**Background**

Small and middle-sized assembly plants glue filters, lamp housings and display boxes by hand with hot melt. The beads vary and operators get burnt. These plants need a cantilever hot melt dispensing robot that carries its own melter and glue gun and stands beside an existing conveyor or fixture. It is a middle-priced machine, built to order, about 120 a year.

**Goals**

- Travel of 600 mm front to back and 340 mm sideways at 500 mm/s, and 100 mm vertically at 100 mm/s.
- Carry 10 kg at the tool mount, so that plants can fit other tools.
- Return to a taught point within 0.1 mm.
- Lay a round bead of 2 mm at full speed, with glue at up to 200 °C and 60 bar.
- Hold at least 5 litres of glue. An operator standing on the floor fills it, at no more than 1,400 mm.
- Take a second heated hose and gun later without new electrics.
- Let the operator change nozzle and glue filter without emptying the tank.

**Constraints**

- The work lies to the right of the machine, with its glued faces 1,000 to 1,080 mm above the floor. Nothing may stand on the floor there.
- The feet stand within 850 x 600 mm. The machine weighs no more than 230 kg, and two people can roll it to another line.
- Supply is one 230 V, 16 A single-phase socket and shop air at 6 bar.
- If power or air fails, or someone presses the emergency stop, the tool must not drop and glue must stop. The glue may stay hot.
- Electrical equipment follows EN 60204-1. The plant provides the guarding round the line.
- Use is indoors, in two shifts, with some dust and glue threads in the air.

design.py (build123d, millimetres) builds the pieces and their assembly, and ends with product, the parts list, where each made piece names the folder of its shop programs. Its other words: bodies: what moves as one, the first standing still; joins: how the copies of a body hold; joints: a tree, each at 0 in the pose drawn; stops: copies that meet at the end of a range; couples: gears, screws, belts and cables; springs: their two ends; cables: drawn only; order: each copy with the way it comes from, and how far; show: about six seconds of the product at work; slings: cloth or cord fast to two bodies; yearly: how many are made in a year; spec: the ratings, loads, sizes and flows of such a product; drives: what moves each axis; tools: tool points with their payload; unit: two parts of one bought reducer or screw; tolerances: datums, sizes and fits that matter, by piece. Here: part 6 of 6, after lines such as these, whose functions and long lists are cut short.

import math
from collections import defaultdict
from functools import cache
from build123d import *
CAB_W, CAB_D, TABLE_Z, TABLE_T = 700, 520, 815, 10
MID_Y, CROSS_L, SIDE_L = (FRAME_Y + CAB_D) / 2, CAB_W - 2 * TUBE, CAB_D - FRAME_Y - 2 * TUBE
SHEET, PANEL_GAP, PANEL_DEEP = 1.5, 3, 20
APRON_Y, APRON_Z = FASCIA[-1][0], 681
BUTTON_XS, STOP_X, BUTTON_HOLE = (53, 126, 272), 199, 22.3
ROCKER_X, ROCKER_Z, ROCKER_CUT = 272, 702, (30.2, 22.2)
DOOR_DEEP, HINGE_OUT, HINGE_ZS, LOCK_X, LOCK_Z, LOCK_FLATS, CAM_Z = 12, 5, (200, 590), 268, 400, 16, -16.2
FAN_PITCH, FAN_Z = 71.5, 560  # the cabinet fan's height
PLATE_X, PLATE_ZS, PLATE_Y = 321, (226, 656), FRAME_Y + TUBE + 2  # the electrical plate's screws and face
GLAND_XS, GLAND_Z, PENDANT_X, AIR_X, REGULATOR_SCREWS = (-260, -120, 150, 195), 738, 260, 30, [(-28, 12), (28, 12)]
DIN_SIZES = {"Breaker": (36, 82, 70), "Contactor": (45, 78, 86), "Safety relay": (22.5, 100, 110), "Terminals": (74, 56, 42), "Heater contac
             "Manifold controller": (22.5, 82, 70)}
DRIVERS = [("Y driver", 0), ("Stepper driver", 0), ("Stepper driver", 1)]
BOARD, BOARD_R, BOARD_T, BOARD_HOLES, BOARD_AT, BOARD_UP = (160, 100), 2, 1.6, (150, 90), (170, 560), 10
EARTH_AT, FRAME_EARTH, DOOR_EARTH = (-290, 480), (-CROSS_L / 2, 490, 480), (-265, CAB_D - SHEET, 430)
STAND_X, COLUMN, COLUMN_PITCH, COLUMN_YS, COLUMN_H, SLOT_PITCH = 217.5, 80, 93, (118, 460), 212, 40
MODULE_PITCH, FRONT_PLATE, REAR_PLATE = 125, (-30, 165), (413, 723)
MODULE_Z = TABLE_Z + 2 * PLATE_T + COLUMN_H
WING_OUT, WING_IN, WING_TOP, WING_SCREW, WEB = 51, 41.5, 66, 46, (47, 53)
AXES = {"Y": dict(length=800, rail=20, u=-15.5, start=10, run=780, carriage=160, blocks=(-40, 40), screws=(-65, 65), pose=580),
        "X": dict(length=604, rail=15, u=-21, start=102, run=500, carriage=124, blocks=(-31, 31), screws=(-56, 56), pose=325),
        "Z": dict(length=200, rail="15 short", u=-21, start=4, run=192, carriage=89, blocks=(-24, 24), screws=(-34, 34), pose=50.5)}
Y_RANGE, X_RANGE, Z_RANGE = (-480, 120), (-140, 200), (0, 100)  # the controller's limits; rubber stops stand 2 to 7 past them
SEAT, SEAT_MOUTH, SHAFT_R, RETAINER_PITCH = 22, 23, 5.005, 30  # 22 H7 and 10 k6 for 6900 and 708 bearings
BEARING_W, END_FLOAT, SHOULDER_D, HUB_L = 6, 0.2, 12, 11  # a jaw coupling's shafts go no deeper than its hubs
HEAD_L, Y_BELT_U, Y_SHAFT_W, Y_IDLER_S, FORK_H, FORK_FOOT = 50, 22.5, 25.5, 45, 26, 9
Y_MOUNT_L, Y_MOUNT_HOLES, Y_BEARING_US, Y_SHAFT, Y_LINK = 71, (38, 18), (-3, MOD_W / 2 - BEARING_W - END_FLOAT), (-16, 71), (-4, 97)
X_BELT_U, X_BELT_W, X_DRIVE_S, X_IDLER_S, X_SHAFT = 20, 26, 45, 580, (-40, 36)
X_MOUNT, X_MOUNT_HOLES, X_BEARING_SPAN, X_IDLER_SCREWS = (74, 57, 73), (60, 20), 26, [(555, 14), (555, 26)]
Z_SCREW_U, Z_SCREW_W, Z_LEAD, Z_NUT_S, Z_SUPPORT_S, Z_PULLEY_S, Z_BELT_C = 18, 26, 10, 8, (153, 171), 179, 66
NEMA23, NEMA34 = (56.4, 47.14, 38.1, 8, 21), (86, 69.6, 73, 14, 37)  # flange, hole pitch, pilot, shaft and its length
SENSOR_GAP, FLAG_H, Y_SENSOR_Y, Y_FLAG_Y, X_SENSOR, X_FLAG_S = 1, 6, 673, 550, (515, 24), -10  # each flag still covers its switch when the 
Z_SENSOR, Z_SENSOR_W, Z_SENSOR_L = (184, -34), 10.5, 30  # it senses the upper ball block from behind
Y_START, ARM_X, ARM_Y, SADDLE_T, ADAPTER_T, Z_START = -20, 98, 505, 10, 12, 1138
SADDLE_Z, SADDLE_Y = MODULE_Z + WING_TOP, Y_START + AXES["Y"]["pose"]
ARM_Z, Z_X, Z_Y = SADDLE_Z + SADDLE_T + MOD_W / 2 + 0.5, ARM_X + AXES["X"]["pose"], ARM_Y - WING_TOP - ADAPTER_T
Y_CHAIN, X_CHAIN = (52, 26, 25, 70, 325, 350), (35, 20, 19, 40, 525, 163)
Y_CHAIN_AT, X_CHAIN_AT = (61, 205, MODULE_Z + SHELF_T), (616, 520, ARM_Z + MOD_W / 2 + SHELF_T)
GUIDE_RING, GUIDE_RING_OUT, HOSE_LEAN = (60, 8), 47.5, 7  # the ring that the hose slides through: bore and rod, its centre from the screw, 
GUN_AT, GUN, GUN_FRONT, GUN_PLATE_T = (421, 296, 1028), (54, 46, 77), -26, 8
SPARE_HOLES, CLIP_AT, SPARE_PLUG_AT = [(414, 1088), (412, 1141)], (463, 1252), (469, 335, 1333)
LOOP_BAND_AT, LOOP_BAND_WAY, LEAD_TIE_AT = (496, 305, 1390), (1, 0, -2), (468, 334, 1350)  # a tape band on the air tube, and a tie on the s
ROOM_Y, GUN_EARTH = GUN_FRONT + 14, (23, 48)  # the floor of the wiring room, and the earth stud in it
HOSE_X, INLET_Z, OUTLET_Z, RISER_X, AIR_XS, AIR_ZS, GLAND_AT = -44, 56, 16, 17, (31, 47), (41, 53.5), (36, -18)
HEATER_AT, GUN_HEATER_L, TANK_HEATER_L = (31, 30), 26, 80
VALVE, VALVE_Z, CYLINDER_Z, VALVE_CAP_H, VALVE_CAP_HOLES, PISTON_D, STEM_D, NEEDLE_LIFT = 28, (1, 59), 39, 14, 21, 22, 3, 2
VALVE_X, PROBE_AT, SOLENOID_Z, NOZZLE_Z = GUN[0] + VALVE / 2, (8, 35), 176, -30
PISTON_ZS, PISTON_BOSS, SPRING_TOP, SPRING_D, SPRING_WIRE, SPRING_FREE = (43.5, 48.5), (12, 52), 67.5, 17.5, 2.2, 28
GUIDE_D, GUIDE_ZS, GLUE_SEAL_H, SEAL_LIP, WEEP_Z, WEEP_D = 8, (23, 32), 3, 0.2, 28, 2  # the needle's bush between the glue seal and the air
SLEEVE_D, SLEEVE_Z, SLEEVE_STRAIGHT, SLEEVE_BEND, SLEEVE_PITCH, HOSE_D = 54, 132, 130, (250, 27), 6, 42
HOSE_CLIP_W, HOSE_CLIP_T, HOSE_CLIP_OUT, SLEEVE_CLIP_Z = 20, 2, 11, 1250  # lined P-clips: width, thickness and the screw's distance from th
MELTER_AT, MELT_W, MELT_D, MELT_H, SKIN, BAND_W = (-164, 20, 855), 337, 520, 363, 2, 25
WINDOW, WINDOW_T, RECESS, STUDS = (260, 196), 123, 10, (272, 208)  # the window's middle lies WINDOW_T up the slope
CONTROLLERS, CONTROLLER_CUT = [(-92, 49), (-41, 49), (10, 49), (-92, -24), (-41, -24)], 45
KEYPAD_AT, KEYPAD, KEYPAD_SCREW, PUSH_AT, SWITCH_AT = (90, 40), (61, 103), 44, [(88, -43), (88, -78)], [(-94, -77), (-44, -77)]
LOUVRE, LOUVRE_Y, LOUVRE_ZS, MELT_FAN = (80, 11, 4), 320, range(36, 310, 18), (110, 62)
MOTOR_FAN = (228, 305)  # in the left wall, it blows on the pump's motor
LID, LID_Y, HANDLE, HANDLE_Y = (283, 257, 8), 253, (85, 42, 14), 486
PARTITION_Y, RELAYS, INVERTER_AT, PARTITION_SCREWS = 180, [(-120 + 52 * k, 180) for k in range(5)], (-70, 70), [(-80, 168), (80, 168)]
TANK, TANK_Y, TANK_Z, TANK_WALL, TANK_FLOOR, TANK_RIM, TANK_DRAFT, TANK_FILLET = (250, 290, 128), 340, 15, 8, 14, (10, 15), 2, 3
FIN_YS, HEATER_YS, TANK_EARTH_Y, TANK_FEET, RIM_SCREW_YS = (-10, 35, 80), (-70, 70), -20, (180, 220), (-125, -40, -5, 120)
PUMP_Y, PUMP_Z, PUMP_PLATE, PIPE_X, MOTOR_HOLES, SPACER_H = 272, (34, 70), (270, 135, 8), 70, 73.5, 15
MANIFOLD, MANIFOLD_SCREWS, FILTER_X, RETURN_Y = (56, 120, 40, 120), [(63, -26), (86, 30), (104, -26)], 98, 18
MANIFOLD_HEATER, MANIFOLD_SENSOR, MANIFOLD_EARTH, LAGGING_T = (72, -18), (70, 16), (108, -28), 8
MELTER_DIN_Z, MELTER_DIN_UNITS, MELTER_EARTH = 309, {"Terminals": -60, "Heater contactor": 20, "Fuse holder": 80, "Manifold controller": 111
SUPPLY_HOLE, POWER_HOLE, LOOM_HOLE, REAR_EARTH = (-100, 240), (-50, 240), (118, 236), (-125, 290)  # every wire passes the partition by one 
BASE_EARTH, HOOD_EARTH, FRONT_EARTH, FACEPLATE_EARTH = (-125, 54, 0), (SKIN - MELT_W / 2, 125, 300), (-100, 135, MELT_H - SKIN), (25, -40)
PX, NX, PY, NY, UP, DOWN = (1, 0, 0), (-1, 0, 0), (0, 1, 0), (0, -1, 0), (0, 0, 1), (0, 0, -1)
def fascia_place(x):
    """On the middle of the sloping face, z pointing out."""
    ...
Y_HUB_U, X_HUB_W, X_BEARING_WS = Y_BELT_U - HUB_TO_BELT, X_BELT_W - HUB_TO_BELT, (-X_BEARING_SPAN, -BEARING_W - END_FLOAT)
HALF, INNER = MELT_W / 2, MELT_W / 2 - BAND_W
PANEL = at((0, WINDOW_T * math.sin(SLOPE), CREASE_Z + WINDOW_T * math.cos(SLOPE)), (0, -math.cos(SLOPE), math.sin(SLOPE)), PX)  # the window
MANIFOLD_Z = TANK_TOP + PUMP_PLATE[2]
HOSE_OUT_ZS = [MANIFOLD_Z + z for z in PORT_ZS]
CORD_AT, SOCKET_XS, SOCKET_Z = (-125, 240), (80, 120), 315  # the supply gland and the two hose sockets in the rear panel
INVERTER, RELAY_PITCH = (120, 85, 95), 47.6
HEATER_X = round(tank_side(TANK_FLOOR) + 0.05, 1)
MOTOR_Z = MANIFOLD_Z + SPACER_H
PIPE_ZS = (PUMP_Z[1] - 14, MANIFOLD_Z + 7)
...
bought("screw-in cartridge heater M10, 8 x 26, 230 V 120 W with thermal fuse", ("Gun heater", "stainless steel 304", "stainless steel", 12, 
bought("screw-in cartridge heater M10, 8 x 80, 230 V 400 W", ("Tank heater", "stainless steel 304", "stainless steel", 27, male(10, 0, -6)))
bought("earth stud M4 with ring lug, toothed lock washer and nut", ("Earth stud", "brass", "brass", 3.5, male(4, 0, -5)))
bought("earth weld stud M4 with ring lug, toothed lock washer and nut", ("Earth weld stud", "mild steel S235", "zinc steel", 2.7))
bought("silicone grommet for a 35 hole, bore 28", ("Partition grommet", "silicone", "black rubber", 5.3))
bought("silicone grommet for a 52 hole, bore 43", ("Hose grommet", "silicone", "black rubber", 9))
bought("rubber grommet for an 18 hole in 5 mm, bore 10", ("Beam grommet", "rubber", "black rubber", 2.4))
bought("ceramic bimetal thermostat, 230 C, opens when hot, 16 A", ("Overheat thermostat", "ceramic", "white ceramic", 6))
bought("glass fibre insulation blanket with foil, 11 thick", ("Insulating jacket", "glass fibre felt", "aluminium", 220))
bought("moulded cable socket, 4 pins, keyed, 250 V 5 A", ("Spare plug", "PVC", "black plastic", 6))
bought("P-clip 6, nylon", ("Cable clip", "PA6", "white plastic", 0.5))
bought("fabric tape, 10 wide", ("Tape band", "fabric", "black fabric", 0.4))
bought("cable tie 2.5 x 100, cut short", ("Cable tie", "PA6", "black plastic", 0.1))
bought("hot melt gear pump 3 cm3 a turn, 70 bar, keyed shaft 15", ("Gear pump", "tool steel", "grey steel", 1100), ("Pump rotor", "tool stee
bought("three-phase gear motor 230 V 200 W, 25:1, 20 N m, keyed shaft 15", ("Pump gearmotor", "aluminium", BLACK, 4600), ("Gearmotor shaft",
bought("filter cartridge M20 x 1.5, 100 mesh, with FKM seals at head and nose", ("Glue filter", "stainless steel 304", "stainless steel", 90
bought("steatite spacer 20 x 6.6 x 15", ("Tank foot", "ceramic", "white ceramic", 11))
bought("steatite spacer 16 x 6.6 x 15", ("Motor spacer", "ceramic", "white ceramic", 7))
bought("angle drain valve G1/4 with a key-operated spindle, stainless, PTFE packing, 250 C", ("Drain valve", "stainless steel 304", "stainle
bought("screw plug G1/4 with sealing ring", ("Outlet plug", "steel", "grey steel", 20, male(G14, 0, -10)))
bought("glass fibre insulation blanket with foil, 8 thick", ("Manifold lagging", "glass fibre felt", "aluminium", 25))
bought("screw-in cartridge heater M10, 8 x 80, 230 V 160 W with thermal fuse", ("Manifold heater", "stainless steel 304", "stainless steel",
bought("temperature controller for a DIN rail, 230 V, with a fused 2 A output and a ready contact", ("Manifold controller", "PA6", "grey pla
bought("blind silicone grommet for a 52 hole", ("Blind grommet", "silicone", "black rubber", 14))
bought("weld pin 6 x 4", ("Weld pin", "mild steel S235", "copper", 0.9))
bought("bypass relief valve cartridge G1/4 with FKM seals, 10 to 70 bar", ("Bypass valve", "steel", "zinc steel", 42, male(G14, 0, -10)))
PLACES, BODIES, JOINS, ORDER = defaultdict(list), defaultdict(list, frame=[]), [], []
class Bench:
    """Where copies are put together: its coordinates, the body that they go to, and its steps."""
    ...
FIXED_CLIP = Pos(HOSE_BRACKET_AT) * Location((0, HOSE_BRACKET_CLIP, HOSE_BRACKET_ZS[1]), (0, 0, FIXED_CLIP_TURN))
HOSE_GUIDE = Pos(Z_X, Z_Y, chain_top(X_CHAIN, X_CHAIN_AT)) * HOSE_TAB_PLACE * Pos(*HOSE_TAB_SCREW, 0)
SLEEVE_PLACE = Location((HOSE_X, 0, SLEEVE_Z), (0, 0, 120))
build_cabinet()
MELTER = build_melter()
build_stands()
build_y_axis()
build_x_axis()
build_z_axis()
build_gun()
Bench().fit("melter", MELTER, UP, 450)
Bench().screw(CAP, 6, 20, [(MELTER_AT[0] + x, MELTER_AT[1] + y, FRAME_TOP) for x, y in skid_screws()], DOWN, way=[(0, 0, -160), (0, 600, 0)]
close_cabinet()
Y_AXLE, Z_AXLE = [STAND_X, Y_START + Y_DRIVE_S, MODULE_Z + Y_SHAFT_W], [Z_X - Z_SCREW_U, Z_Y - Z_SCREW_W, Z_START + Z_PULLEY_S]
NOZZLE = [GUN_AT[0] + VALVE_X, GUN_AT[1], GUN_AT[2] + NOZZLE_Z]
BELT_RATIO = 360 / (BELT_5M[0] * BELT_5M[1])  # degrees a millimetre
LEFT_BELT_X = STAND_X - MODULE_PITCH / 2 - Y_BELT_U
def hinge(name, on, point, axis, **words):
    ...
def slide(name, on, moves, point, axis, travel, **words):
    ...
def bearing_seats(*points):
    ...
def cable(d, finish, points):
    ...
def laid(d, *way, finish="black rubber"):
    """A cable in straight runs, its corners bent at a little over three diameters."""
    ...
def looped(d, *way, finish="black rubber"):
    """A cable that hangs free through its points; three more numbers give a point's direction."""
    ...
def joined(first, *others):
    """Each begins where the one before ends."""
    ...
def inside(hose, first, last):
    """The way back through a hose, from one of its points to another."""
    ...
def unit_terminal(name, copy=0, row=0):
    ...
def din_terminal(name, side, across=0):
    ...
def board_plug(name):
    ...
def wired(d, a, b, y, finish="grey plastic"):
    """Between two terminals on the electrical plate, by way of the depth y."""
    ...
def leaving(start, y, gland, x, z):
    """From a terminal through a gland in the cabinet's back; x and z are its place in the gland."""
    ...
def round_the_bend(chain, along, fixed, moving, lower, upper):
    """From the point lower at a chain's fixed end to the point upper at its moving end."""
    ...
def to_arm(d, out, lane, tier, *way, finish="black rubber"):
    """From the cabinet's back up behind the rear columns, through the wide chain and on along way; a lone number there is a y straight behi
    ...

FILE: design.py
def to_slide(d, out, lane, across, rest, finish="black rubber"):
    """On from the wide chain through the narrow one; rest is a function of its end."""
    u, v, low, r = Y_CHAIN_AT[0] + lane, X_CHAIN_AT[1] + across, X_CHAIN_AT[2] + X_CHAIN[1] / 2, 3.3 * d
    lower, upper = (X_CHAIN_AT[0] - X_CHAIN[4], v, low), (X_CHAIN_AT[0] - X_CHAIN[5], v, low + 2 * X_CHAIN[3])
    turn = looped(d, "arm", (u, 570, low), (u, 625, low - 46, *PY), (u, 648, low - 23, *UP), (u, 625, low, *NY), (u, v + r, low, *NY), (u + r, v, low, *PX), (*lower, *PX))
    return joined(to_arm(d, out, lane, 0, 570, finish=finish), turn, cable(d, finish, round_the_bend(X_CHAIN, PX, "arm", "x slide", lower, upper)), rest(upper))


def from_fascia(x, depth, end, y):
    face = Bench(Pos(0, 0, TABLE_Z) * fascia_place(x))
    return laid(4, face.point((0, 0, -depth)), face.point((0, 0, -depth - 22)), (x, y, GLAND_Z), (end[0], y, end[2]), end, finish="grey plastic")


def in_melter(d, *way, finish="white silicone"):
    return laid(d, *[Bench(Pos(MELTER_AT)).point(p) for p in way], finish=finish)


def to_melter(d, start, y, across, up, *way):
    """From the cabinet through both glands and the partition's grommet, across and up from their middles."""
    x, z = CORD_AT[0] + across, CORD_AT[1] + up
    inside = [(x, MELT_D + 100 - up, z), (x, 270, z), (SUPPLY_HOLE[0] + across, 215, z), *way]
    return laid(d, *leaving(start, y, 1, across, up), *[Bench(Pos(MELTER_AT)).point(p) for p in inside])


def through(hole, across, up):
    """A wire's way through a grommet in the partition, from the front."""
    return [(hole[0] + across, PARTITION_Y + v, hole[1] + up) for v in (-20, 18)]


def on_manifold(place, up, lead=18):
    """The end of a part on the manifold's top, and the point above it."""
    return [(place[0], PUMP_Y + place[1], MANIFOLD_Z + MANIFOLD[3] + up + more) for more in (0, lead)]


def behind_panel(x, y, depth, lead=14):
    """A terminal at the back of a panel unit, and the point to which its wire runs straight."""
    return [tuple(Bench(PANEL).point((x, y, -SKIN - RECESS - depth - more))) for more in (0, lead)]


def on_partition(x, z, up, lead):
    """A terminal of a unit on the partition, and the point before it from which its wire runs straight."""
    return [(x, PARTITION_Y - up - lead, z), (x, PARTITION_Y - up, z)]


def relay_terminal(k, side, row, lead=14):
    return on_partition(RELAYS[k][0] + 13 * side, RELAYS[k][1] + 22 * row, 23, lead)


def melter_terminal(name, side, across, lead=20):
    _, height, deep = DIN_SIZES[name]
    return on_partition(MELTER_DIN_UNITS[name] + across, MELTER_DIN_Z + side * 0.375 * height, 7.5 + 0.65 * deep, lead)


def to_earth(across, lead, *way):
    return in_melter(3, *melter_terminal("Terminals", 1, across, lead)[::-1], *way, finish=EARTH)


def inverter_terminal(row, lead):
    return on_partition(INVERTER_AT[0] - INVERTER[0] / 2 + 7, INVERTER_AT[1] + row, INVERTER[2] - 14, lead)


def heater_end(side, y):
    return (side * (HEATER_X + 4), TANK_Y + y, HEATER_Z)


def in_gun(x, y, z, *way):
    return (GUN_AT[0] + x, GUN_AT[1] + y, GUN_AT[2] + z, *way)


def in_sleeve(angle):
    """A point of the hose in the sleeve's bend, with its direction."""
    radius = SLEEVE_BEND[0]
    place = Bench(Pos(GUN_AT) * SLEEVE_PLACE * Pos(radius, 0, SLEEVE_STRAIGHT) * Rot(0, angle, 0) * Pos(-radius, 0, 0))
    return (*place.point((0, 0, 0)), *place.way(UP))


def in_clip(place, way):
    """The hose's point in one of its clips, with its direction."""
    clip = Bench(place)
    return (*clip.point((-HOSE_D / 2 - HOSE_CLIP_OUT, 0, HOSE_D / 2 + HOSE_CLIP_T)), *clip.way((0, way, 0)))


def in_guide(way):
    """The hose's point in its guide ring, with its direction."""
    guide = Bench(HOSE_GUIDE)
    return (*guide.point((HOSE_LEAN - GUIDE_RING_OUT, 0, HOSE_CLIP_T)), *guide.way(way))


HOSE_OUT = (MELTER_AT[0] + FILTER_X, MELTER_AT[1] + PUMP_Y + MANIFOLD[2] + 94, MELTER_AT[2] + HOSE_OUT_ZS[0])
COIL_PLUG, HEATER_Z = (SOLENOID_X - 27, 0, SOLENOID_Z + SOLENOID_H + 22), TANK_Z + TANK_FLOOR / 2
GAP_X, STUD_UP = 152, 9  # wires run between the tank and the hood
LOOM_ENDS = [(LOOM_HOLE[0], 140, LOOM_HOLE[1] + up) for up in (-7, 7)]  # where the two hose sockets' looms part
EARTH, BRAID, ROCKER_BACK = "#9fbf2a plastic", "#6d6e70 fabric", APRON_Y + 22
HOT_NEUTRAL, HOT_EARTH = "blue silicone", "#9fbf2a silicone"  # every mains core that ends on tank, manifold or gun is silicone wire for 250 C
# The hose is clipped to the gun plate and the Y motor's mount, and slides through a ring on the X slide as the gun rises.
HOSE = looped(HOSE_D, "z slide", in_gun(HOSE_X, 0, ELBOW_TOP + 74, *UP), in_sleeve(0), in_sleeve(SLEEVE_BEND[1]), (371, 440, 1459, 0.25, 1, 0), "x slide", in_guide((0.15, 1, -0.2)),
              (505, 715, 1180, 0.71, 0.54, -0.45), (620, 850, 1130, 0.47, 0.87, -0.13), "frame", (605, 1150, 1120, -0.58, 0.81, 0.04), (275, 1250, 1150, -0.93, -0.36, 0.09), (90, 1030, 1165, -0.21, -0.98, 0),
              in_clip(FIXED_CLIP, -1), (16, 862, 1168, -0.41, -0.9, 0.11), (-51, 694, 1106, -0.19, -0.69, -0.69), (HOSE_OUT[0], MELTER_AT[1] + MELT_D + 5, HOSE_OUT[2], *NY), (*HOSE_OUT, *NY), finish="#0d3fc4 fabric")

# Supply rails
#   230 V mains, 16 A: cord, C16 breaker with residual current trip, rocker switch, filter, terminals; earth to studs of their own on plate, frame and door
#   48 V 12.5 A: motor supply, switched on its mains side by the contactor (25 A); feeds the three drivers, which bear 80 V when the axes brake
#   24 V 4.5 A: logic supply; feeds the control board, the safety relay, the contactor's coil and the cabinet's fan
#   230 V to the melter, 13 A: by the second gland. The 1 A fuse feeds the temperature controllers and, by the two push buttons, the heater contactor's coil;
#     the contactor feeds the inverter, the tank's relay and the manifold's controller by the 10 A fuse, and the hoses' and guns' relays by the 4 A fuse
#     Earth goes to studs on partition, base, hood, front, faceplate, rear, tank and manifold, and through the hose to the gun
#   Air, 6 bar: regulator on the cabinet's back, 6 mm tube through both chains to the solenoid valve
# Loads and inputs
#   Y motor 5.5 A: Y driver (7.2 A peak), 4 x 1.0 mm2 cable. X and Z motors 2.8 A: a driver each (4.2 A peak), 4 x 0.75 mm2 chain cables
#   Z brake 24 V 0.25 A: board output in series with the Z driver's brake output, 2 x 0.5 mm2; it holds whenever Z stands still, and when the stop relay drops, the driver trips or the 48 V fail
#   The drivers' three alarm outputs, in series: a board input, which ends the move and shuts off glue valves and pump
#   Home switches Y, X and Z: board inputs, 3 x 0.25 mm2 each. The steppers run open loop and have no encoders
#   Solenoid valve 24 V 0.13 A: board output. A second output on the same plug is free for a second gun's valve; the lead is 4 x 0.25 mm2, and its free pair ends insulated at the solenoid valve
#   Start and pause buttons: board inputs. Teach pendant, with the purge key: the board's serial port
#   Emergency stop: both contacts to the safety relay, which drops the contactor and the board's outputs and opens both channels of the inverter's safe torque off
#   Reset, the third button: to the safety relay, in series with the contactor's mirror contact
#   Fans 24 V 0.1 A: the cabinet's from the logic supply, the melter's two from the inverter's 24 V output
#   Tank heaters 4 x 400 W behind the overheat thermostat, hose 250 W, gun 120 W: a 25 A relay for each zone, worked by a temperature controller from its sensor
#   Manifold heater 160 W: its controller on the rail, from its sensor
#   Ready loop: the ready contacts of all six controllers in series; a zone switch that is off bridges its own. The loop feeds the board's pump output, and an input watches it
#   Pump gearmotor 200 W: inverter 0.4 kW, limited to 5 N m at the pump; its keypad sets the speed, and only the board's pump output starts it
CABLES = [
    # Mains
    laid(10, (GLAND_XS[0], 950, 5), (GLAND_XS[0], 620, 5), (GLAND_XS[0], 620, GLAND_Z), (GLAND_XS[0], 330, GLAND_Z), (din_terminal("Breaker", 1)[0], 260, din_terminal("Breaker", 1)[2]), din_terminal("Breaker", 1)),
    laid(6, din_terminal("Breaker", -1), (din_terminal("Breaker", -1)[0], 290, din_terminal("Breaker", -1)[2]), (ROCKER_X - 7, 290, GLAND_Z - 8), (ROCKER_X - 7, 44, GLAND_Z - 8), (ROCKER_X - 7, 14, ROCKER_Z), (ROCKER_X - 7, ROCKER_BACK, ROCKER_Z)),
    laid(6, (ROCKER_X + 7, ROCKER_BACK, ROCKER_Z), (ROCKER_X + 7, 14, ROCKER_Z), (ROCKER_X + 7, 44, GLAND_Z - 8), (ROCKER_X + 7, 200, GLAND_Z - 8), (unit_terminal("Mains filter")[0], 200, unit_terminal("Mains filter", 0, 11)[2]), unit_terminal("Mains filter", 0, 11)),
    wired(6, unit_terminal("Mains filter", 0, -7), din_terminal("Terminals", -1, 24), 280),
    wired(6, din_terminal("Terminals", 1, -24), din_terminal("Contactor", 1, 6), 245),
    wired(6, din_terminal("Contactor", -1, -6), unit_terminal("Motor supply", 0, 40), 270),
    wired(6, din_terminal("Terminals", -1, 2), unit_terminal("Logic supply", 0, -30), 260),
    wired(4, din_terminal("Terminals", -1, -30), (EARTH_AT[0], PLATE_Y + STUD_UP, EARTH_AT[1]), 230, EARTH),
    laid(4, din_terminal("Terminals", -1, -20), (din_terminal("Terminals", -1, -20)[0], 330, din_terminal("Terminals", -1, -20)[2]), (FRAME_EARTH[0] + 60, *FRAME_EARTH[1:]), (FRAME_EARTH[0] + STUD_UP, *FRAME_EARTH[1:]), finish=EARTH),
    looped(4, (FRAME_EARTH[0] + STUD_UP, *FRAME_EARTH[1:], *PX), (-270, 470, 440), (-270, 465, 360), "door", (-250, 480, 385), (DOOR_EARTH[0], DOOR_EARTH[1] - STUD_UP, DOOR_EARTH[2], *PY), finish=EARTH),
    to_melter(9, din_terminal("Terminals", 1, 2), 270, 0, -3, (SUPPLY_HOLE[0], 172, CORD_AT[1] - 3)),
    # Pump start, safe torque off and the ready loop
    to_melter(3.5, board_plug("Pump"), 290, 0, 5.5, (SUPPLY_HOLE[0], 166, CORD_AT[1] + 5.5), (-138, 166, 228), (-138, 125, 215), (-138, 90, 130), *inverter_terminal(21, 30)),
    to_melter(3.5, din_terminal("Safety relay", 1, 0), 280, -4.5, 3.7, (SUPPLY_HOLE[0] - 4.5, 162, CORD_AT[1] + 3.7), (-141, 160, 222), (-141, 120, 208), (-141, 84, 120), *inverter_terminal(3, 36)),
    to_melter(3.5, board_plug("Ready"), 298, 4.5, 3.7, (SUPPLY_HOLE[0] + 4.5, 164, CORD_AT[1] + 3.7), (-75, 164, 264), (90, 164, 262), (104, 105, 258), *melter_terminal("Manifold controller", -1, -5, 22)),
    in_melter(2, *melter_terminal("Manifold controller", -1, -5, 12)[::-1], (96, 116, 246), (40, 150, 236), *behind_panel(CONTROLLERS[2][0], CONTROLLERS[2][1] - 6, 80, 8)[::-1], finish="grey plastic"),
    *[in_melter(2, *behind_panel(CONTROLLERS[a][0], CONTROLLERS[a][1] - 6, 80, 8), *behind_panel(CONTROLLERS[b][0], CONTROLLERS[b][1] - 6, 80, 8)[::-1], finish="grey plastic") for a, b in ((2, 1), (1, 0), (0, 3), (3, 4))],
    # Melter: the cord's three cores, the contactor with its two buttons, relays, heaters, sensors, inverter and fans
    *[in_melter(3, (SUPPLY_HOLE[0] + u, 172, CORD_AT[1] - 3), (SUPPLY_HOLE[0] + u, 158, CORD_AT[1] - 3), (SUPPLY_HOLE[0] + u, 158, 265), (MELTER_DIN_UNITS["Terminals"] + x, 125, 262), *melter_terminal("Terminals", -1, x), finish=colour)
      for u, x, colour in ((-3, -31, "brown plastic"), (0, -20, "blue plastic"), (3, -9, EARTH))],
    in_melter(3, *melter_terminal("Terminals", 1, -31, 25)[::-1], *on_partition(*MELTER_EARTH, STUD_UP, 51), finish=EARTH),
    to_earth(-31, 14, (HOOD_EARTH[0] + 30, *HOOD_EARTH[1:]), (HOOD_EARTH[0] + STUD_UP, *HOOD_EARTH[1:])),
    to_earth(-20, 25, (*FRONT_EARTH[:2], FRONT_EARTH[2] - 26), (*FRONT_EARTH[:2], FRONT_EARTH[2] - STUD_UP)),
    to_earth(-20, 35, (-132, 100, 270), (-132, 50, 120), (*BASE_EARTH[:2], 30), (*BASE_EARTH[:2], STUD_UP)),
    to_earth(-9, 20, (-12, 125, 290), (-12, 160, 255), (42, 152, 232), (42, 110, 175), *behind_panel(*FACEPLATE_EARTH, SKIN + STUD_UP, 25)[::-1]),
    in_melter(3, *melter_terminal("Terminals", -1, 2, 22)[::-1], (-20, 156, 262), (100, 156, 250), *through(LOOM_HOLE, -8, 0), (GAP_X - 6, 215, 200), (GAP_X - 6, TANK_Y + TANK_EARTH_Y, 100), (GAP_X - 6, TANK_Y + TANK_EARTH_Y, HEATER_Z),
              (HEATER_X + 8.5, TANK_Y + TANK_EARTH_Y, HEATER_Z), finish=HOT_EARTH),
    in_melter(3, *on_partition(*MELTER_EARTH, STUD_UP, 14)[::-1], *through(SUPPLY_HOLE, -3, 10), (REAR_EARTH[0] - 5, 290, 262), (REAR_EARTH[0], MELT_D - 35, REAR_EARTH[1]), (REAR_EARTH[0], MELT_D - STUD_UP, REAR_EARTH[1]), finish=EARTH),
    # The manifold's zone: supply, heater, sensor and earth
    in_melter(3, *melter_terminal("Fuse holder", -1, -12, 16)[::-1], *melter_terminal("Manifold controller", -1, 6, 12)),
    in_melter(2.5, *melter_terminal("Terminals", 1, 24, 26)[::-1], (-20, 112, 346), (100, 108, 346), *melter_terminal("Manifold controller", 1, -5, 14), finish="blue plastic"),
    in_melter(3, *melter_terminal("Manifold controller", 1, 6, 14)[::-1], (132, 113, 325), (132, 135, 255), *through(LOOM_HOLE, 7, 7), (110, 208, 300), *on_manifold(MANIFOLD_HEATER, 4, 25)[::-1]),
    in_melter(2.5, *melter_terminal("Manifold controller", 1, -5, 20)[::-1], (137, 108, 325), (137, 132, 250), *through(LOOM_HOLE, 2, 10), (104, 210, 304), *on_manifold((MANIFOLD_HEATER[0] - 2, MANIFOLD_HEATER[1]), 4, 25)[::-1],
              finish=HOT_NEUTRAL),

    in_melter(2.5, *melter_terminal("Manifold controller", -1, 1, 18)[::-1], (108, 125, 252), *through(LOOM_HOLE, -7, 7), (100, 204, 312), (62, 250, 312), *on_manifold(MANIFOLD_SENSOR, 8, 25)[::-1], finish=BRAID),
    in_melter(3, *melter_terminal("Terminals", -1, 2, 18)[::-1], (-20, 160, 258), (100, 160, 226), *through(LOOM_HOLE, -7, -7), (122, 212, 298), *on_manifold(MANIFOLD_EARTH, STUD_UP)[::-1], finish=HOT_EARTH),
    in_melter(4, *melter_terminal("Terminals", 1, 13, 50)[::-1], *melter_terminal("Heater contactor", 1, -16, 21)),
    in_melter(2.5, *melter_terminal("Heater contactor", -1, 16, 15)[::-1], (PUSH_AT[0][0], 118, 215), *behind_panel(*PUSH_AT[0], 38 + SKIN)[::-1]),
    in_melter(2.5, *behind_panel(PUSH_AT[0][0] + 12, PUSH_AT[0][1], 38 + SKIN), *behind_panel(PUSH_AT[1][0] + 12, PUSH_AT[1][1], 38 + SKIN)[::-1]),
    in_melter(2.5, *behind_panel(PUSH_AT[1][0] - 12, PUSH_AT[1][1], 38 + SKIN, 30), (PUSH_AT[1][0] - 22, 112, 215), *melter_terminal("Fuse holder", -1, 12, 14)),
    in_melter(3, *melter_terminal("Heater contactor", -1, 5, 12)[::-1], (52, 105, 276), (52, 112, 336), *melter_terminal("Fuse holder", 1, -12, 19)),
    in_melter(3, *melter_terminal("Terminals", 1, 24, 20)[::-1], (-20, 124, 350), (92, 116, 350), *melter_terminal("Fuse holder", 1, 12, 15)),
    in_melter(3, *melter_terminal("Fuse holder", -1, -12, 12)[::-1], (68, 119, 254), (50, 150, 252), (-85, 152, 256), (RELAYS[0][0] + 13, 146, 250), *relay_terminal(0, 1, 1, 10)),
    in_melter(3, *melter_terminal("Fuse holder", -1, -1, 12)[::-1], (RELAYS[4][0] + 13, 130, 230), *relay_terminal(4, 1, 1)),
    *[in_melter(3, *relay_terminal(k, 1, 1, 11)[::-1], *relay_terminal(k + 1, 1, 1, 11)) for k in range(1, 4)],
    *[in_melter(2, *behind_panel(x + 5 * side, y - 15, 80, 9), (RELAYS[k][0] + 13 * side, 137, 182), *relay_terminal(k, side, -1)) for k, (x, y) in zip((1, 3, 0, 2, 4), CONTROLLERS) for side in (-1, 1)],
    *[in_melter(2, *behind_panel(x + u, y, 20), behind_panel(x + u, y + 20, 94)[0], *behind_panel(CONTROLLERS[3 + k][0] + 4 * u, CONTROLLERS[3 + k][1] - 15, 80)[::-1]) for k, (x, y) in enumerate(SWITCH_AT) for u in (-4, 4)],
    in_melter(4, *melter_terminal("Fuse holder", -1, 12, 22)[::-1], (50, 135, 258), (10, 160, 250), *behind_panel(CONTROLLERS[2][0] - 15, CONTROLLERS[2][1] + 12, 80)[::-1], finish="black rubber"),
    *[in_melter(4, *behind_panel(CONTROLLERS[a][0] - 8, CONTROLLERS[a][1] + 12, 80), *behind_panel(CONTROLLERS[b][0] + 8, CONTROLLERS[b][1] + 12, 80)[::-1], finish="black rubber") for a, b in ((2, 1), (1, 0), (0, 3), (4, 3))],
    in_melter(3, *melter_terminal("Terminals", -1, 13, 13)[::-1], (-47, 150, 266), *through(POWER_HOLE, 0, 8), (-70, 210, 205), (-GAP_X - 6, 240, 185), (-GAP_X - 6, TANK_Y + HEATER_YS[0], 90), (-GAP_X - 6, TANK_Y + HEATER_YS[0], HEATER_Z + 3),
              heater_end(-1, HEATER_YS[0]), finish=HOT_NEUTRAL),
    in_melter(4, *relay_terminal(0, -1, 1, 18)[::-1], (-62, 146, 220), *through(POWER_HOLE, -7, -3), (-80, 212, 195), (-GAP_X, 245, 175), (-GAP_X, TANK_Y, 90), (-GAP_X, TANK_Y, HEATER_Z), (-HEATER_X - 10.5, TANK_Y, HEATER_Z)),
    *[in_melter(3, (-HEATER_X - 10.5, TANK_Y + y / 14, HEATER_Z), (-GAP_X + 6, TANK_Y + y / 14, HEATER_Z), (-GAP_X + 6, TANK_Y + y, HEATER_Z), heater_end(-1, y)) for y in HEATER_YS],
    in_melter(3, heater_end(-1, HEATER_YS[0]), (-GAP_X, TANK_Y + HEATER_YS[0], HEATER_Z + 8), (-GAP_X, TANK_Y + HEATER_YS[1], HEATER_Z + 8), heater_end(-1, HEATER_YS[1]), finish=HOT_NEUTRAL),
    *[in_melter(3, heater_end(-1, y), (-GAP_X, TANK_Y + y, HEATER_Z), (-GAP_X, TANK_Y + y * k, TANK_Z / 2), (GAP_X, TANK_Y + y * k, TANK_Z / 2), (GAP_X, TANK_Y + y, HEATER_Z), heater_end(1, y), finish=colour)
      for y in HEATER_YS for k, colour in ((0.5, "white silicone"), (0.6, HOT_NEUTRAL))],
    in_melter(2.5, (HEATER_X + 7.5, TANK_Y, HEATER_Z), (GAP_X, TANK_Y, HEATER_Z), (GAP_X, TANK_Y, 130), (GAP_X, 215, 220), *through(LOOM_HOLE, 8, -2)[::-1], (100, 148, 232), *behind_panel(*CONTROLLERS[2], 80)[::-1], finish=BRAID),
    # Each hose socket has a loom: hose and gun heater from their relays, neutral, earth, and both sensors to their controllers
    *[in_melter(6, end, (end[0], 196, end[2]), (136, 222, end[2]), (136, 330, end[2]), (136, 440, SOCKET_Z - 14 + 14 * k), (x, 480, SOCKET_Z), (x, MELT_D - 8.5, SOCKET_Z)) for k, (x, end) in enumerate(zip(SOCKET_XS, LOOM_ENDS))],
    *[in_melter(2, end, (80, 146, end[2] - 12), (40, 148, 210), *relay_terminal(relay, -1, 1, 8)) if relay < 3 else in_melter(2, end, *relay_terminal(relay, -1, 1, 12)) for end, relays in zip(LOOM_ENDS, ((1, 2), (3, 4))) for relay in relays],
    *[in_melter(2, end, (60, 150, 250), (-20, 150, 258), (-25, 132, 264), *melter_terminal("Terminals", -1, across, 12), finish=colour) for end in LOOM_ENDS for across, colour in ((24, "blue plastic"), (2, EARTH))],
    *[in_melter(2, end, (60, 149, 222), *behind_panel(CONTROLLERS[c][0] + 16, CONTROLLERS[c][1], 80, 8)[::-1], finish=BRAID) for k, end in enumerate(LOOM_ENDS) for c in (k, k + 3)],
    in_melter(4, *melter_terminal("Heater contactor", -1, -16, 14)[::-1], (-128, 104, 278), (-134, 80, 150), *inverter_terminal(30, 25)),
    in_melter(4, *behind_panel(*KEYPAD_AT, 18), (60, 70, 170), (-20, 62, 100), *inverter_terminal(-6, 37), finish="grey plastic"),
    in_melter(6, *inverter_terminal(-24, 28)[::-1], (8, 66, 46), (8, 135, 135), (-40, 142, 200), *through(POWER_HOLE, 5, -3), (-62, 235, 250), (-70, PUMP_Y, MOTOR_Z + 120), (-40, PUMP_Y, MOTOR_Z + 120), finish="black rubber"),
    in_melter(4, *inverter_terminal(12, 22)[::-1], (-135, 88, 140), (-135, 130, 218), *through(SUPPLY_HOLE, -8, -6), (-120, MOTOR_FAN[0] - 28, MOTOR_FAN[1] - 34), (SKIN + 25 - HALF, MOTOR_FAN[0] - 28, MOTOR_FAN[1] - 34), finish="grey plastic"),
    in_melter(4, *inverter_terminal(12, 45)[::-1], (110, 54, 82), (110, MELT_FAN[0] - 28, MELT_FAN[1] + 34), (HALF - SKIN - 25, MELT_FAN[0] - 28, MELT_FAN[1] + 34), finish="grey plastic"),
    # 48 V and 24 V
    *[wired(5, unit_terminal("Motor supply", 0, -39 + 18 * k), unit_terminal(name, copy, -8), 215 + 8 * k) for k, (name, copy) in enumerate(DRIVERS)],
    wired(4, unit_terminal("Logic supply", 0, 24), board_plug("24 V"), 200),
    wired(4, unit_terminal("Logic supply", 0, 6), din_terminal("Safety relay", -1), 250),
    wired(3, din_terminal("Safety relay", 1, -5), din_terminal("Contactor", 1, -14), 195),
    wired(3, din_terminal("Safety relay", -1, -5), din_terminal("Contactor", -1, 16), 195),  # the mirror contact in the reset line
    laid(3, unit_terminal("Logic supply", 0, 33), (unit_terminal("Logic supply")[0], 315, unit_terminal("Logic supply", 0, 33)[2]), (-CAB_W / 2 + 70, MID_Y + 36, FAN_Z - 20), (SHEET + 25 - CAB_W / 2, MID_Y + 36, FAN_Z - 20)),
    # Signals
    *[wired(4, board_plug("YXZ"[k] + " driver"), unit_terminal(name, copy, 10), 188 + 6 * (2 - k)) for k, (name, copy) in enumerate(DRIVERS)],
    *[from_fascia(x, 30, board_plug(name), y) for x, name, y in zip(BUTTON_XS, ("Start", "Pause"), (150, 158))],
    from_fascia(BUTTON_XS[2], 30, din_terminal("Safety relay", 1, -8), 224),  # reset
    wired(3, board_plug("Alarm"), unit_terminal("Stepper driver", 1, 14), 180),
    *[wired(3, unit_terminal(*DRIVERS[k + 1], 14), unit_terminal(*DRIVERS[k], 14), 208) for k in (0, 1)],
    wired(3.5, board_plug("Brake"), unit_terminal("Stepper driver", 1, -13), 240),
    from_fascia(STOP_X, 38 + SHEET, din_terminal("Safety relay", 1, 5), 215),
    laid(6, board_plug("Pendant"), (board_plug("Pendant")[0], 400, BOARD_AT[1]), (PENDANT_X, 450, GLAND_Z), (PENDANT_X, CAB_D - 7.5, GLAND_Z), finish="grey plastic"),
    wired(4, board_plug("Stop relay"), din_terminal("Safety relay", -1, 5), 226),
    # Y axis
    laid(7, *leaving(unit_terminal("Y driver", 0, 1), 330, 2, -4, -2), (GLAND_XS[2] - 4, CAB_D + 62, 960), (0, Y_AXLE[1], 990), (0, Y_AXLE[1], Y_AXLE[2] - NEMA34[0] / 2)),
    laid(3, *leaving(board_plug("Y home"), 300, 3, 0, 6), (GLAND_XS[3], CAB_D + 70, 900), (STAND_X, Y_SENSOR_Y, 950), (STAND_X, Y_SENSOR_Y, SADDLE_Z - FLAG_H - SENSOR_GAP - 80)),
    # X axis
    to_arm(6, leaving(unit_terminal("Stepper driver", 0, 1), 340, 2, 4, -2), -17, -4, 690, (ARM_X + X_DRIVE_S, 690, ARM_Z + X_BELT_U), (ARM_X + X_DRIVE_S, ARM_Y + X_MOUNT[2] + 76, ARM_Z + X_BELT_U)),
    to_arm(3, leaving(board_plug("X home"), 310, 2, 0, 5), -17, 3, 710, (200, 710, 1195), (360, 590, 1195), (ARM_X + X_SENSOR[0], 575, ARM_Z + X_SENSOR[1]),
           (ARM_X + X_SENSOR[0], ARM_Y + 80 + FLAG_H + SENSOR_GAP - WEB[0], ARM_Z + X_SENSOR[1])),
    # Z axis
    to_slide(7, leaving(unit_terminal("Stepper driver", 1, 1), 350, 3, -4, -1), -8, 11,
             lambda p: laid(7, "x slide", p, (Z_AXLE[0], *p[1:]), (Z_AXLE[0], p[1], 1275), (Z_AXLE[0], Z_AXLE[1] + Z_BELT_C + NEMA23[0] / 2, 1275))),
    to_slide(3, leaving(board_plug("Z home"), 320, 3, 5, 1), 14, -8,
             lambda p: laid(3, "x slide", p, (Z_X - Z_SENSOR[1] + 2, *p[1:]), (Z_X - Z_SENSOR[1], Z_Y + 60, Z_START + Z_SENSOR[0]),
                            (Z_X - Z_SENSOR[1], Z_Y + Z_SENSOR_L - Z_SENSOR_W, Z_START + Z_SENSOR[0]))),
    to_slide(3.5, leaving(unit_terminal("Stepper driver", 1, -3.5), 360, 3, 4, 5), 18, -12.5,
             lambda p: laid(3.5, "x slide", p, (Z_AXLE[0] + 12, *p[1:]), (Z_AXLE[0] + 12, p[1], 1360), (Z_AXLE[0] + 12, Z_AXLE[1] + 19.5, 1360))),
    # Gun: solenoid lead, air tube, heated hose, the heater's lead from the hose, the spare gun's lead and the sensor's braided lead
    to_slide(5, leaving(board_plug("Valve"), 330, 3, 2, -5), 0, 4,
             lambda p: looped(5, "x slide", (*p, *NX), (408, 524, 1345), (388, 495, 1385), "z slide", (388, 370, 1398), (425, 310, 1406), (467, 295, 1408), (498, 290, 1392), (514, 290, 1353), (503, 290, 1314),
                              (474, 292, 1288), (446, 295, 1263), in_gun(*COIL_PLUG, *NX))),
    to_slide(6, [(AIR_X + 30, CAB_D + 25, GLAND_Z), (GLAND_XS[2] - 35, CAB_D + 25, GLAND_Z), (GLAND_XS[2] + 20, CAB_D + 95, GLAND_Z + 40)], 7, -2,
             lambda p: looped(6, "x slide", (*p, *NX), (412, 516, 1352), (394, 485, 1392), "z slide", (395, 380, 1405), (427, 320, 1414), (463, 305, 1414), (*LOOP_BAND_AT, *LOOP_BAND_WAY), (502, 305, 1360), (495, 305, 1323),
                              (472, 300, 1283), in_gun(SOLENOID_X, 0, SOLENOID_Z + SOLENOID_H + 19, *DOWN)), "clear"),
    HOSE,
    joined(looped(4, (MELTER_AT[0] + SOCKET_XS[0], MELTER_AT[1] + MELT_D + 13, MELTER_AT[2] + SOCKET_Z, *PY), (HOSE_OUT[0] - 6, 615, HOSE_OUT[2] + 90), (HOSE_OUT[0] + 4, 660, HOSE_OUT[2] + 52, *PY)), inside(HOSE, 3, 13),
           looped(4, "z slide", (371, 440, 1459), (388, 400, 1430), (404, 348, 1400), (440, 324, 1403), (484, 320, 1406), (508, 320, 1385), (514, 320, 1339), (490, 324, 1287), (474, 330, 1250, *DOWN), (464, 322, 1170),
                  in_gun(GLAND_AT[0] - 1.7, GLAND_AT[1], GUN[2] + 30, *DOWN), in_gun(GLAND_AT[0] - 1.7, GLAND_AT[1], GUN[2] - 15, *DOWN), in_gun(HEATER_AT[0], ROOM_Y - 5, HEATER_AT[1] + 3, *DOWN))),
    looped(2, "z slide", in_gun(GLAND_AT[0] + 1.5, GLAND_AT[1], GUN[2], *DOWN), in_gun(GLAND_AT[0] + 1.5, GLAND_AT[1], GUN[2] - 12, *DOWN), in_gun(GUN_EARTH[0] + 4, ROOM_Y - 4, GUN_EARTH[1] + 2), finish=HOT_EARTH),
    looped(5, "z slide", (508, 326, 1385, -0.4, 0, 1), (485, 328, 1409, *NX), (467, 332, 1385), (*LEAD_TIE_AT, *DOWN), (*SPARE_PLUG_AT, *DOWN)),
    looped(3.5, "z slide", in_gun(GLAND_AT[0] + 2, GLAND_AT[1], GUN[2] + 12, *UP), in_gun(GLAND_AT[0] + 2, GLAND_AT[1], GUN[2] + 20, *UP), (467, 275, 1149), (485, 274, 1157), (505, 272, 1132), (511, 266, 1093), (504, 256, 1068), in_gun(VALVE_X + PROBE_AT[0], -VALVE / 2 - 8, PROBE_AT[1], *PY), finish=BRAID),
]

product = {
    "name": "Cantilever hot melt dispensing robot",
    "yearly": 120,
    "pieces": PIECES,
    "bodies": dict(BODIES),
    "joins": JOINS,

    "joints": [
        slide("y", "frame", "arm", (STAND_X, SADDLE_Y, MODULE_Z + 25), PY, Y_RANGE),
        slide("x", "arm", "x slide", (Z_X, ARM_Y - 22, ARM_Z + AXES["X"]["u"]), PX, X_RANGE, after={"z": Z_RANGE[1]}),  # the gun passes over the Y modules only when it is raised
        slide("z", "x slide", "z slide", (Z_X - AXES["Z"]["u"], Z_Y - 22, Z_START + 41), UP, Z_RANGE),
        slide("needle", "z slide", "needle", (*NOZZLE[:2], GUN_AT[2] + WEEP_Z), UP, (0, NEEDLE_LIFT)),
        slide("lid", "frame", "lid", (MELTER_AT[0], MELTER_AT[1] + LID_Y + LID[1] / 2, MELTER_AT[2] + MELT_H), UP, (0, 60), loose=True),
        hinge("y rotor", "frame", Y_AXLE, PX),
        hinge("left idler", "frame", (LEFT_BELT_X, Y_START + Y_IDLER_S, Y_AXLE[2]), PX),
        hinge("right idler", "frame", (LEFT_BELT_X + MODULE_PITCH, Y_START + Y_IDLER_S, Y_AXLE[2]), PX),
        hinge("x rotor", "arm", (ARM_X + X_DRIVE_S, ARM_Y, ARM_Z + X_BELT_U), PY),
        hinge("x idler", "arm", (ARM_X + X_IDLER_S, ARM_Y - X_BELT_W, ARM_Z + X_BELT_U), PY),
        hinge("z screw", "x slide", Z_AXLE, UP),
        hinge("z rotor", "x slide", (Z_AXLE[0], Z_AXLE[1] + Z_BELT_C, Z_AXLE[2]), UP),
        hinge("pump shaft", "frame", (MELTER_AT[0], MELTER_AT[1] + PUMP_Y, MELTER_AT[2] + MOTOR_Z), UP),
        hinge("door", "frame", (PANEL_GAP / 2 - CROSS_L / 2, CAB_D + HINGE_OUT, HINGE_ZS[0]), UP, range=[0, 180], lifts_off=True),
        hinge("lock", "door", (LOCK_X, CAB_D, LOCK_Z), PY, range=[0, 90]),  # unlocked at 0; at 90 its cam lies behind the tab
    ],
    "stops": [{"joint": "needle", "at": 0, "between": ["Needle-1", "Valve seat-1"]}, {"joint": "needle", "at": NEEDLE_LIFT, "between": ["Piston-1", "Cap screw M6x30-1"]}],
    "couples": [
        {"follows": "y rotor", "drive": "y", "ratio": -BELT_RATIO, "between": ["Drive pulley-1", "Belt clamp-1"], "belt": "Y belt-1"},
        {"follows": "y rotor", "drive": "y", "ratio": -BELT_RATIO, "between": ["Drive pulley-2", "Belt clamp-2"], "belt": "Y belt-2"},
        {"follows": "left idler", "drive": "y rotor", "between": ["Idler pulley-1", "Drive pulley-1"], "belt": "Y belt-1"},
        {"follows": "right idler", "drive": "y rotor", "between": ["Idler pulley-2", "Drive pulley-2"], "belt": "Y belt-2"},
        {"follows": "x rotor", "drive": "x", "ratio": -BELT_RATIO, "between": ["X drive pulley-1", "Belt clamp-3"], "belt": "X belt-1"},
        {"follows": "x idler", "drive": "x rotor", "between": ["Idler pulley-3", "X drive pulley-1"], "belt": "X belt-1"},
        {"follows": "z screw", "drive": "z", "ratio": -360 / Z_LEAD, "between": ["Ball screw-1", "Ball nut-1"], "unit": True},
        {"follows": "z rotor", "drive": "z screw", "between": ["Z motor pulley-1", "Z pulley-1"], "belt": "Z belt-1"},
    ],
    # Half a stepper's holding torque runs for good, less a quarter in the Z belt and screw; the peak is what it gives at low speed. The needle's drive is its air piston.
    "drives": [
        {"joint": "y", "by": ["Y motor-1", "Y motor shaft-1"], "rated": 140, "peak": 250, "speed": 500},
        {"joint": "x", "by": ["X motor-1", "X motor shaft-1"], "rated": 60, "peak": 105, "speed": 500},
        {"joint": "z", "by": ["Z motor-1", "Z motor shaft-1"], "rated": 280, "peak": 550, "speed": 100, "brake": True},
        {"joint": "needle", "by": ["Valve body-1", "Piston-1"], "rated": 220, "peak": 220, "speed": 200},
        {"joint": "pump shaft", "by": ["Pump gearmotor-1", "Gearmotor shaft-1"], "rated": 20, "peak": 30, "speed": 360},
    ],
    "tools": [{"on": "Nozzle-1", "at": NOZZLE, "payload_kg": 10}],  # the payload hangs on the gun plate, not on the nozzle
    "slings": [["Y drag chain-1", "frame", "arm"], ["X drag chain-1", "arm", "x slide"]],
    "springs": [{"copy": "Needle spring-1", "from": ["needle", [*NOZZLE[:2], GUN_AT[2] + PISTON_ZS[1]]], "to": ["z slide", [*NOZZLE[:2], GUN_AT[2] + SPRING_TOP]]}],
    "tolerances": {"Drive head": bearing_seats(*[(0, u + 3, Y_SHAFT_W) for u in Y_BEARING_US]), "X motor mount": bearing_seats((0, 0, X_BEARING_SPAN / 2)),
                   "Screw support": bearing_seats((Z_SUPPORT_S[1] - 7, Z_SCREW_U, Z_SCREW_W)),
                   **{name: {"features": [{"at": [0, -SHAFT_R, z + BEARING_W / 2], "size": "h6"} for z in journals]}
                      for name, journals in (("Y drive shaft", Y_BEARING_US), ("Y link shaft", Y_BEARING_US), ("X drive shaft", X_BEARING_WS))}},
    "cables": CABLES,
    "order": ORDER,
    "show": [
        {"move": {"z": 100}, "seconds": 1},
        {"move": {"x": 20, "y": -440}, "seconds": 1},
        {"move": {"z": 0}, "seconds": 1},
        {"move": {"needle": NEEDLE_LIFT}, "seconds": 0.1},
        {"move": {"x": 195, "pump shaft": 180}, "seconds": 0.6},
        {"move": {"y": 80, "pump shaft": 540}, "seconds": 1.2},
        {"move": {"x": 20, "pump shaft": 720}, "seconds": 0.6},
        {"move": {"y": -440, "pump shaft": 1080}, "seconds": 1.2},
        {"move": {"needle": 0}, "seconds": 0.1},
        {"move": {"z": 100}, "seconds": 1},
        {"move": {"x": -120, "y": 0}, "seconds": 1},
        {"move": {"x": 0}, "seconds": 0.4},
        {"move": {"z": 0}, "seconds": 1},
    ],
    "spec": {"grams": 200000, "volts": 230, "watts": 3200, "hot": {**{f"Tank heater-{k}": 200 for k in (1, 2, 3, 4)}, "Manifold heater-1": 200, "Gun heater-1": 200},
             "flows": [{"of": "hot melt glue", "bar": 60, "in": list(in_gun(HOSE_X, 0, ELBOW_TOP - 2)), "out": [*NOZZLE[:2], NOZZLE[2] + 1], "open": {"needle": NEEDLE_LIFT}, "shut": {"needle": 0}, "bore": 0.8},
                       {"of": "hot melt glue", "bar": 60, "in": [MELTER_AT[0] + PIPE_X, MELTER_AT[1] + PUMP_Y, MELTER_AT[2] + PIPE_ZS[0] + 2], "out": [HOSE_OUT[0], HOSE_OUT[1] - 76, HOSE_OUT[2]], "bore": 2}]},
}
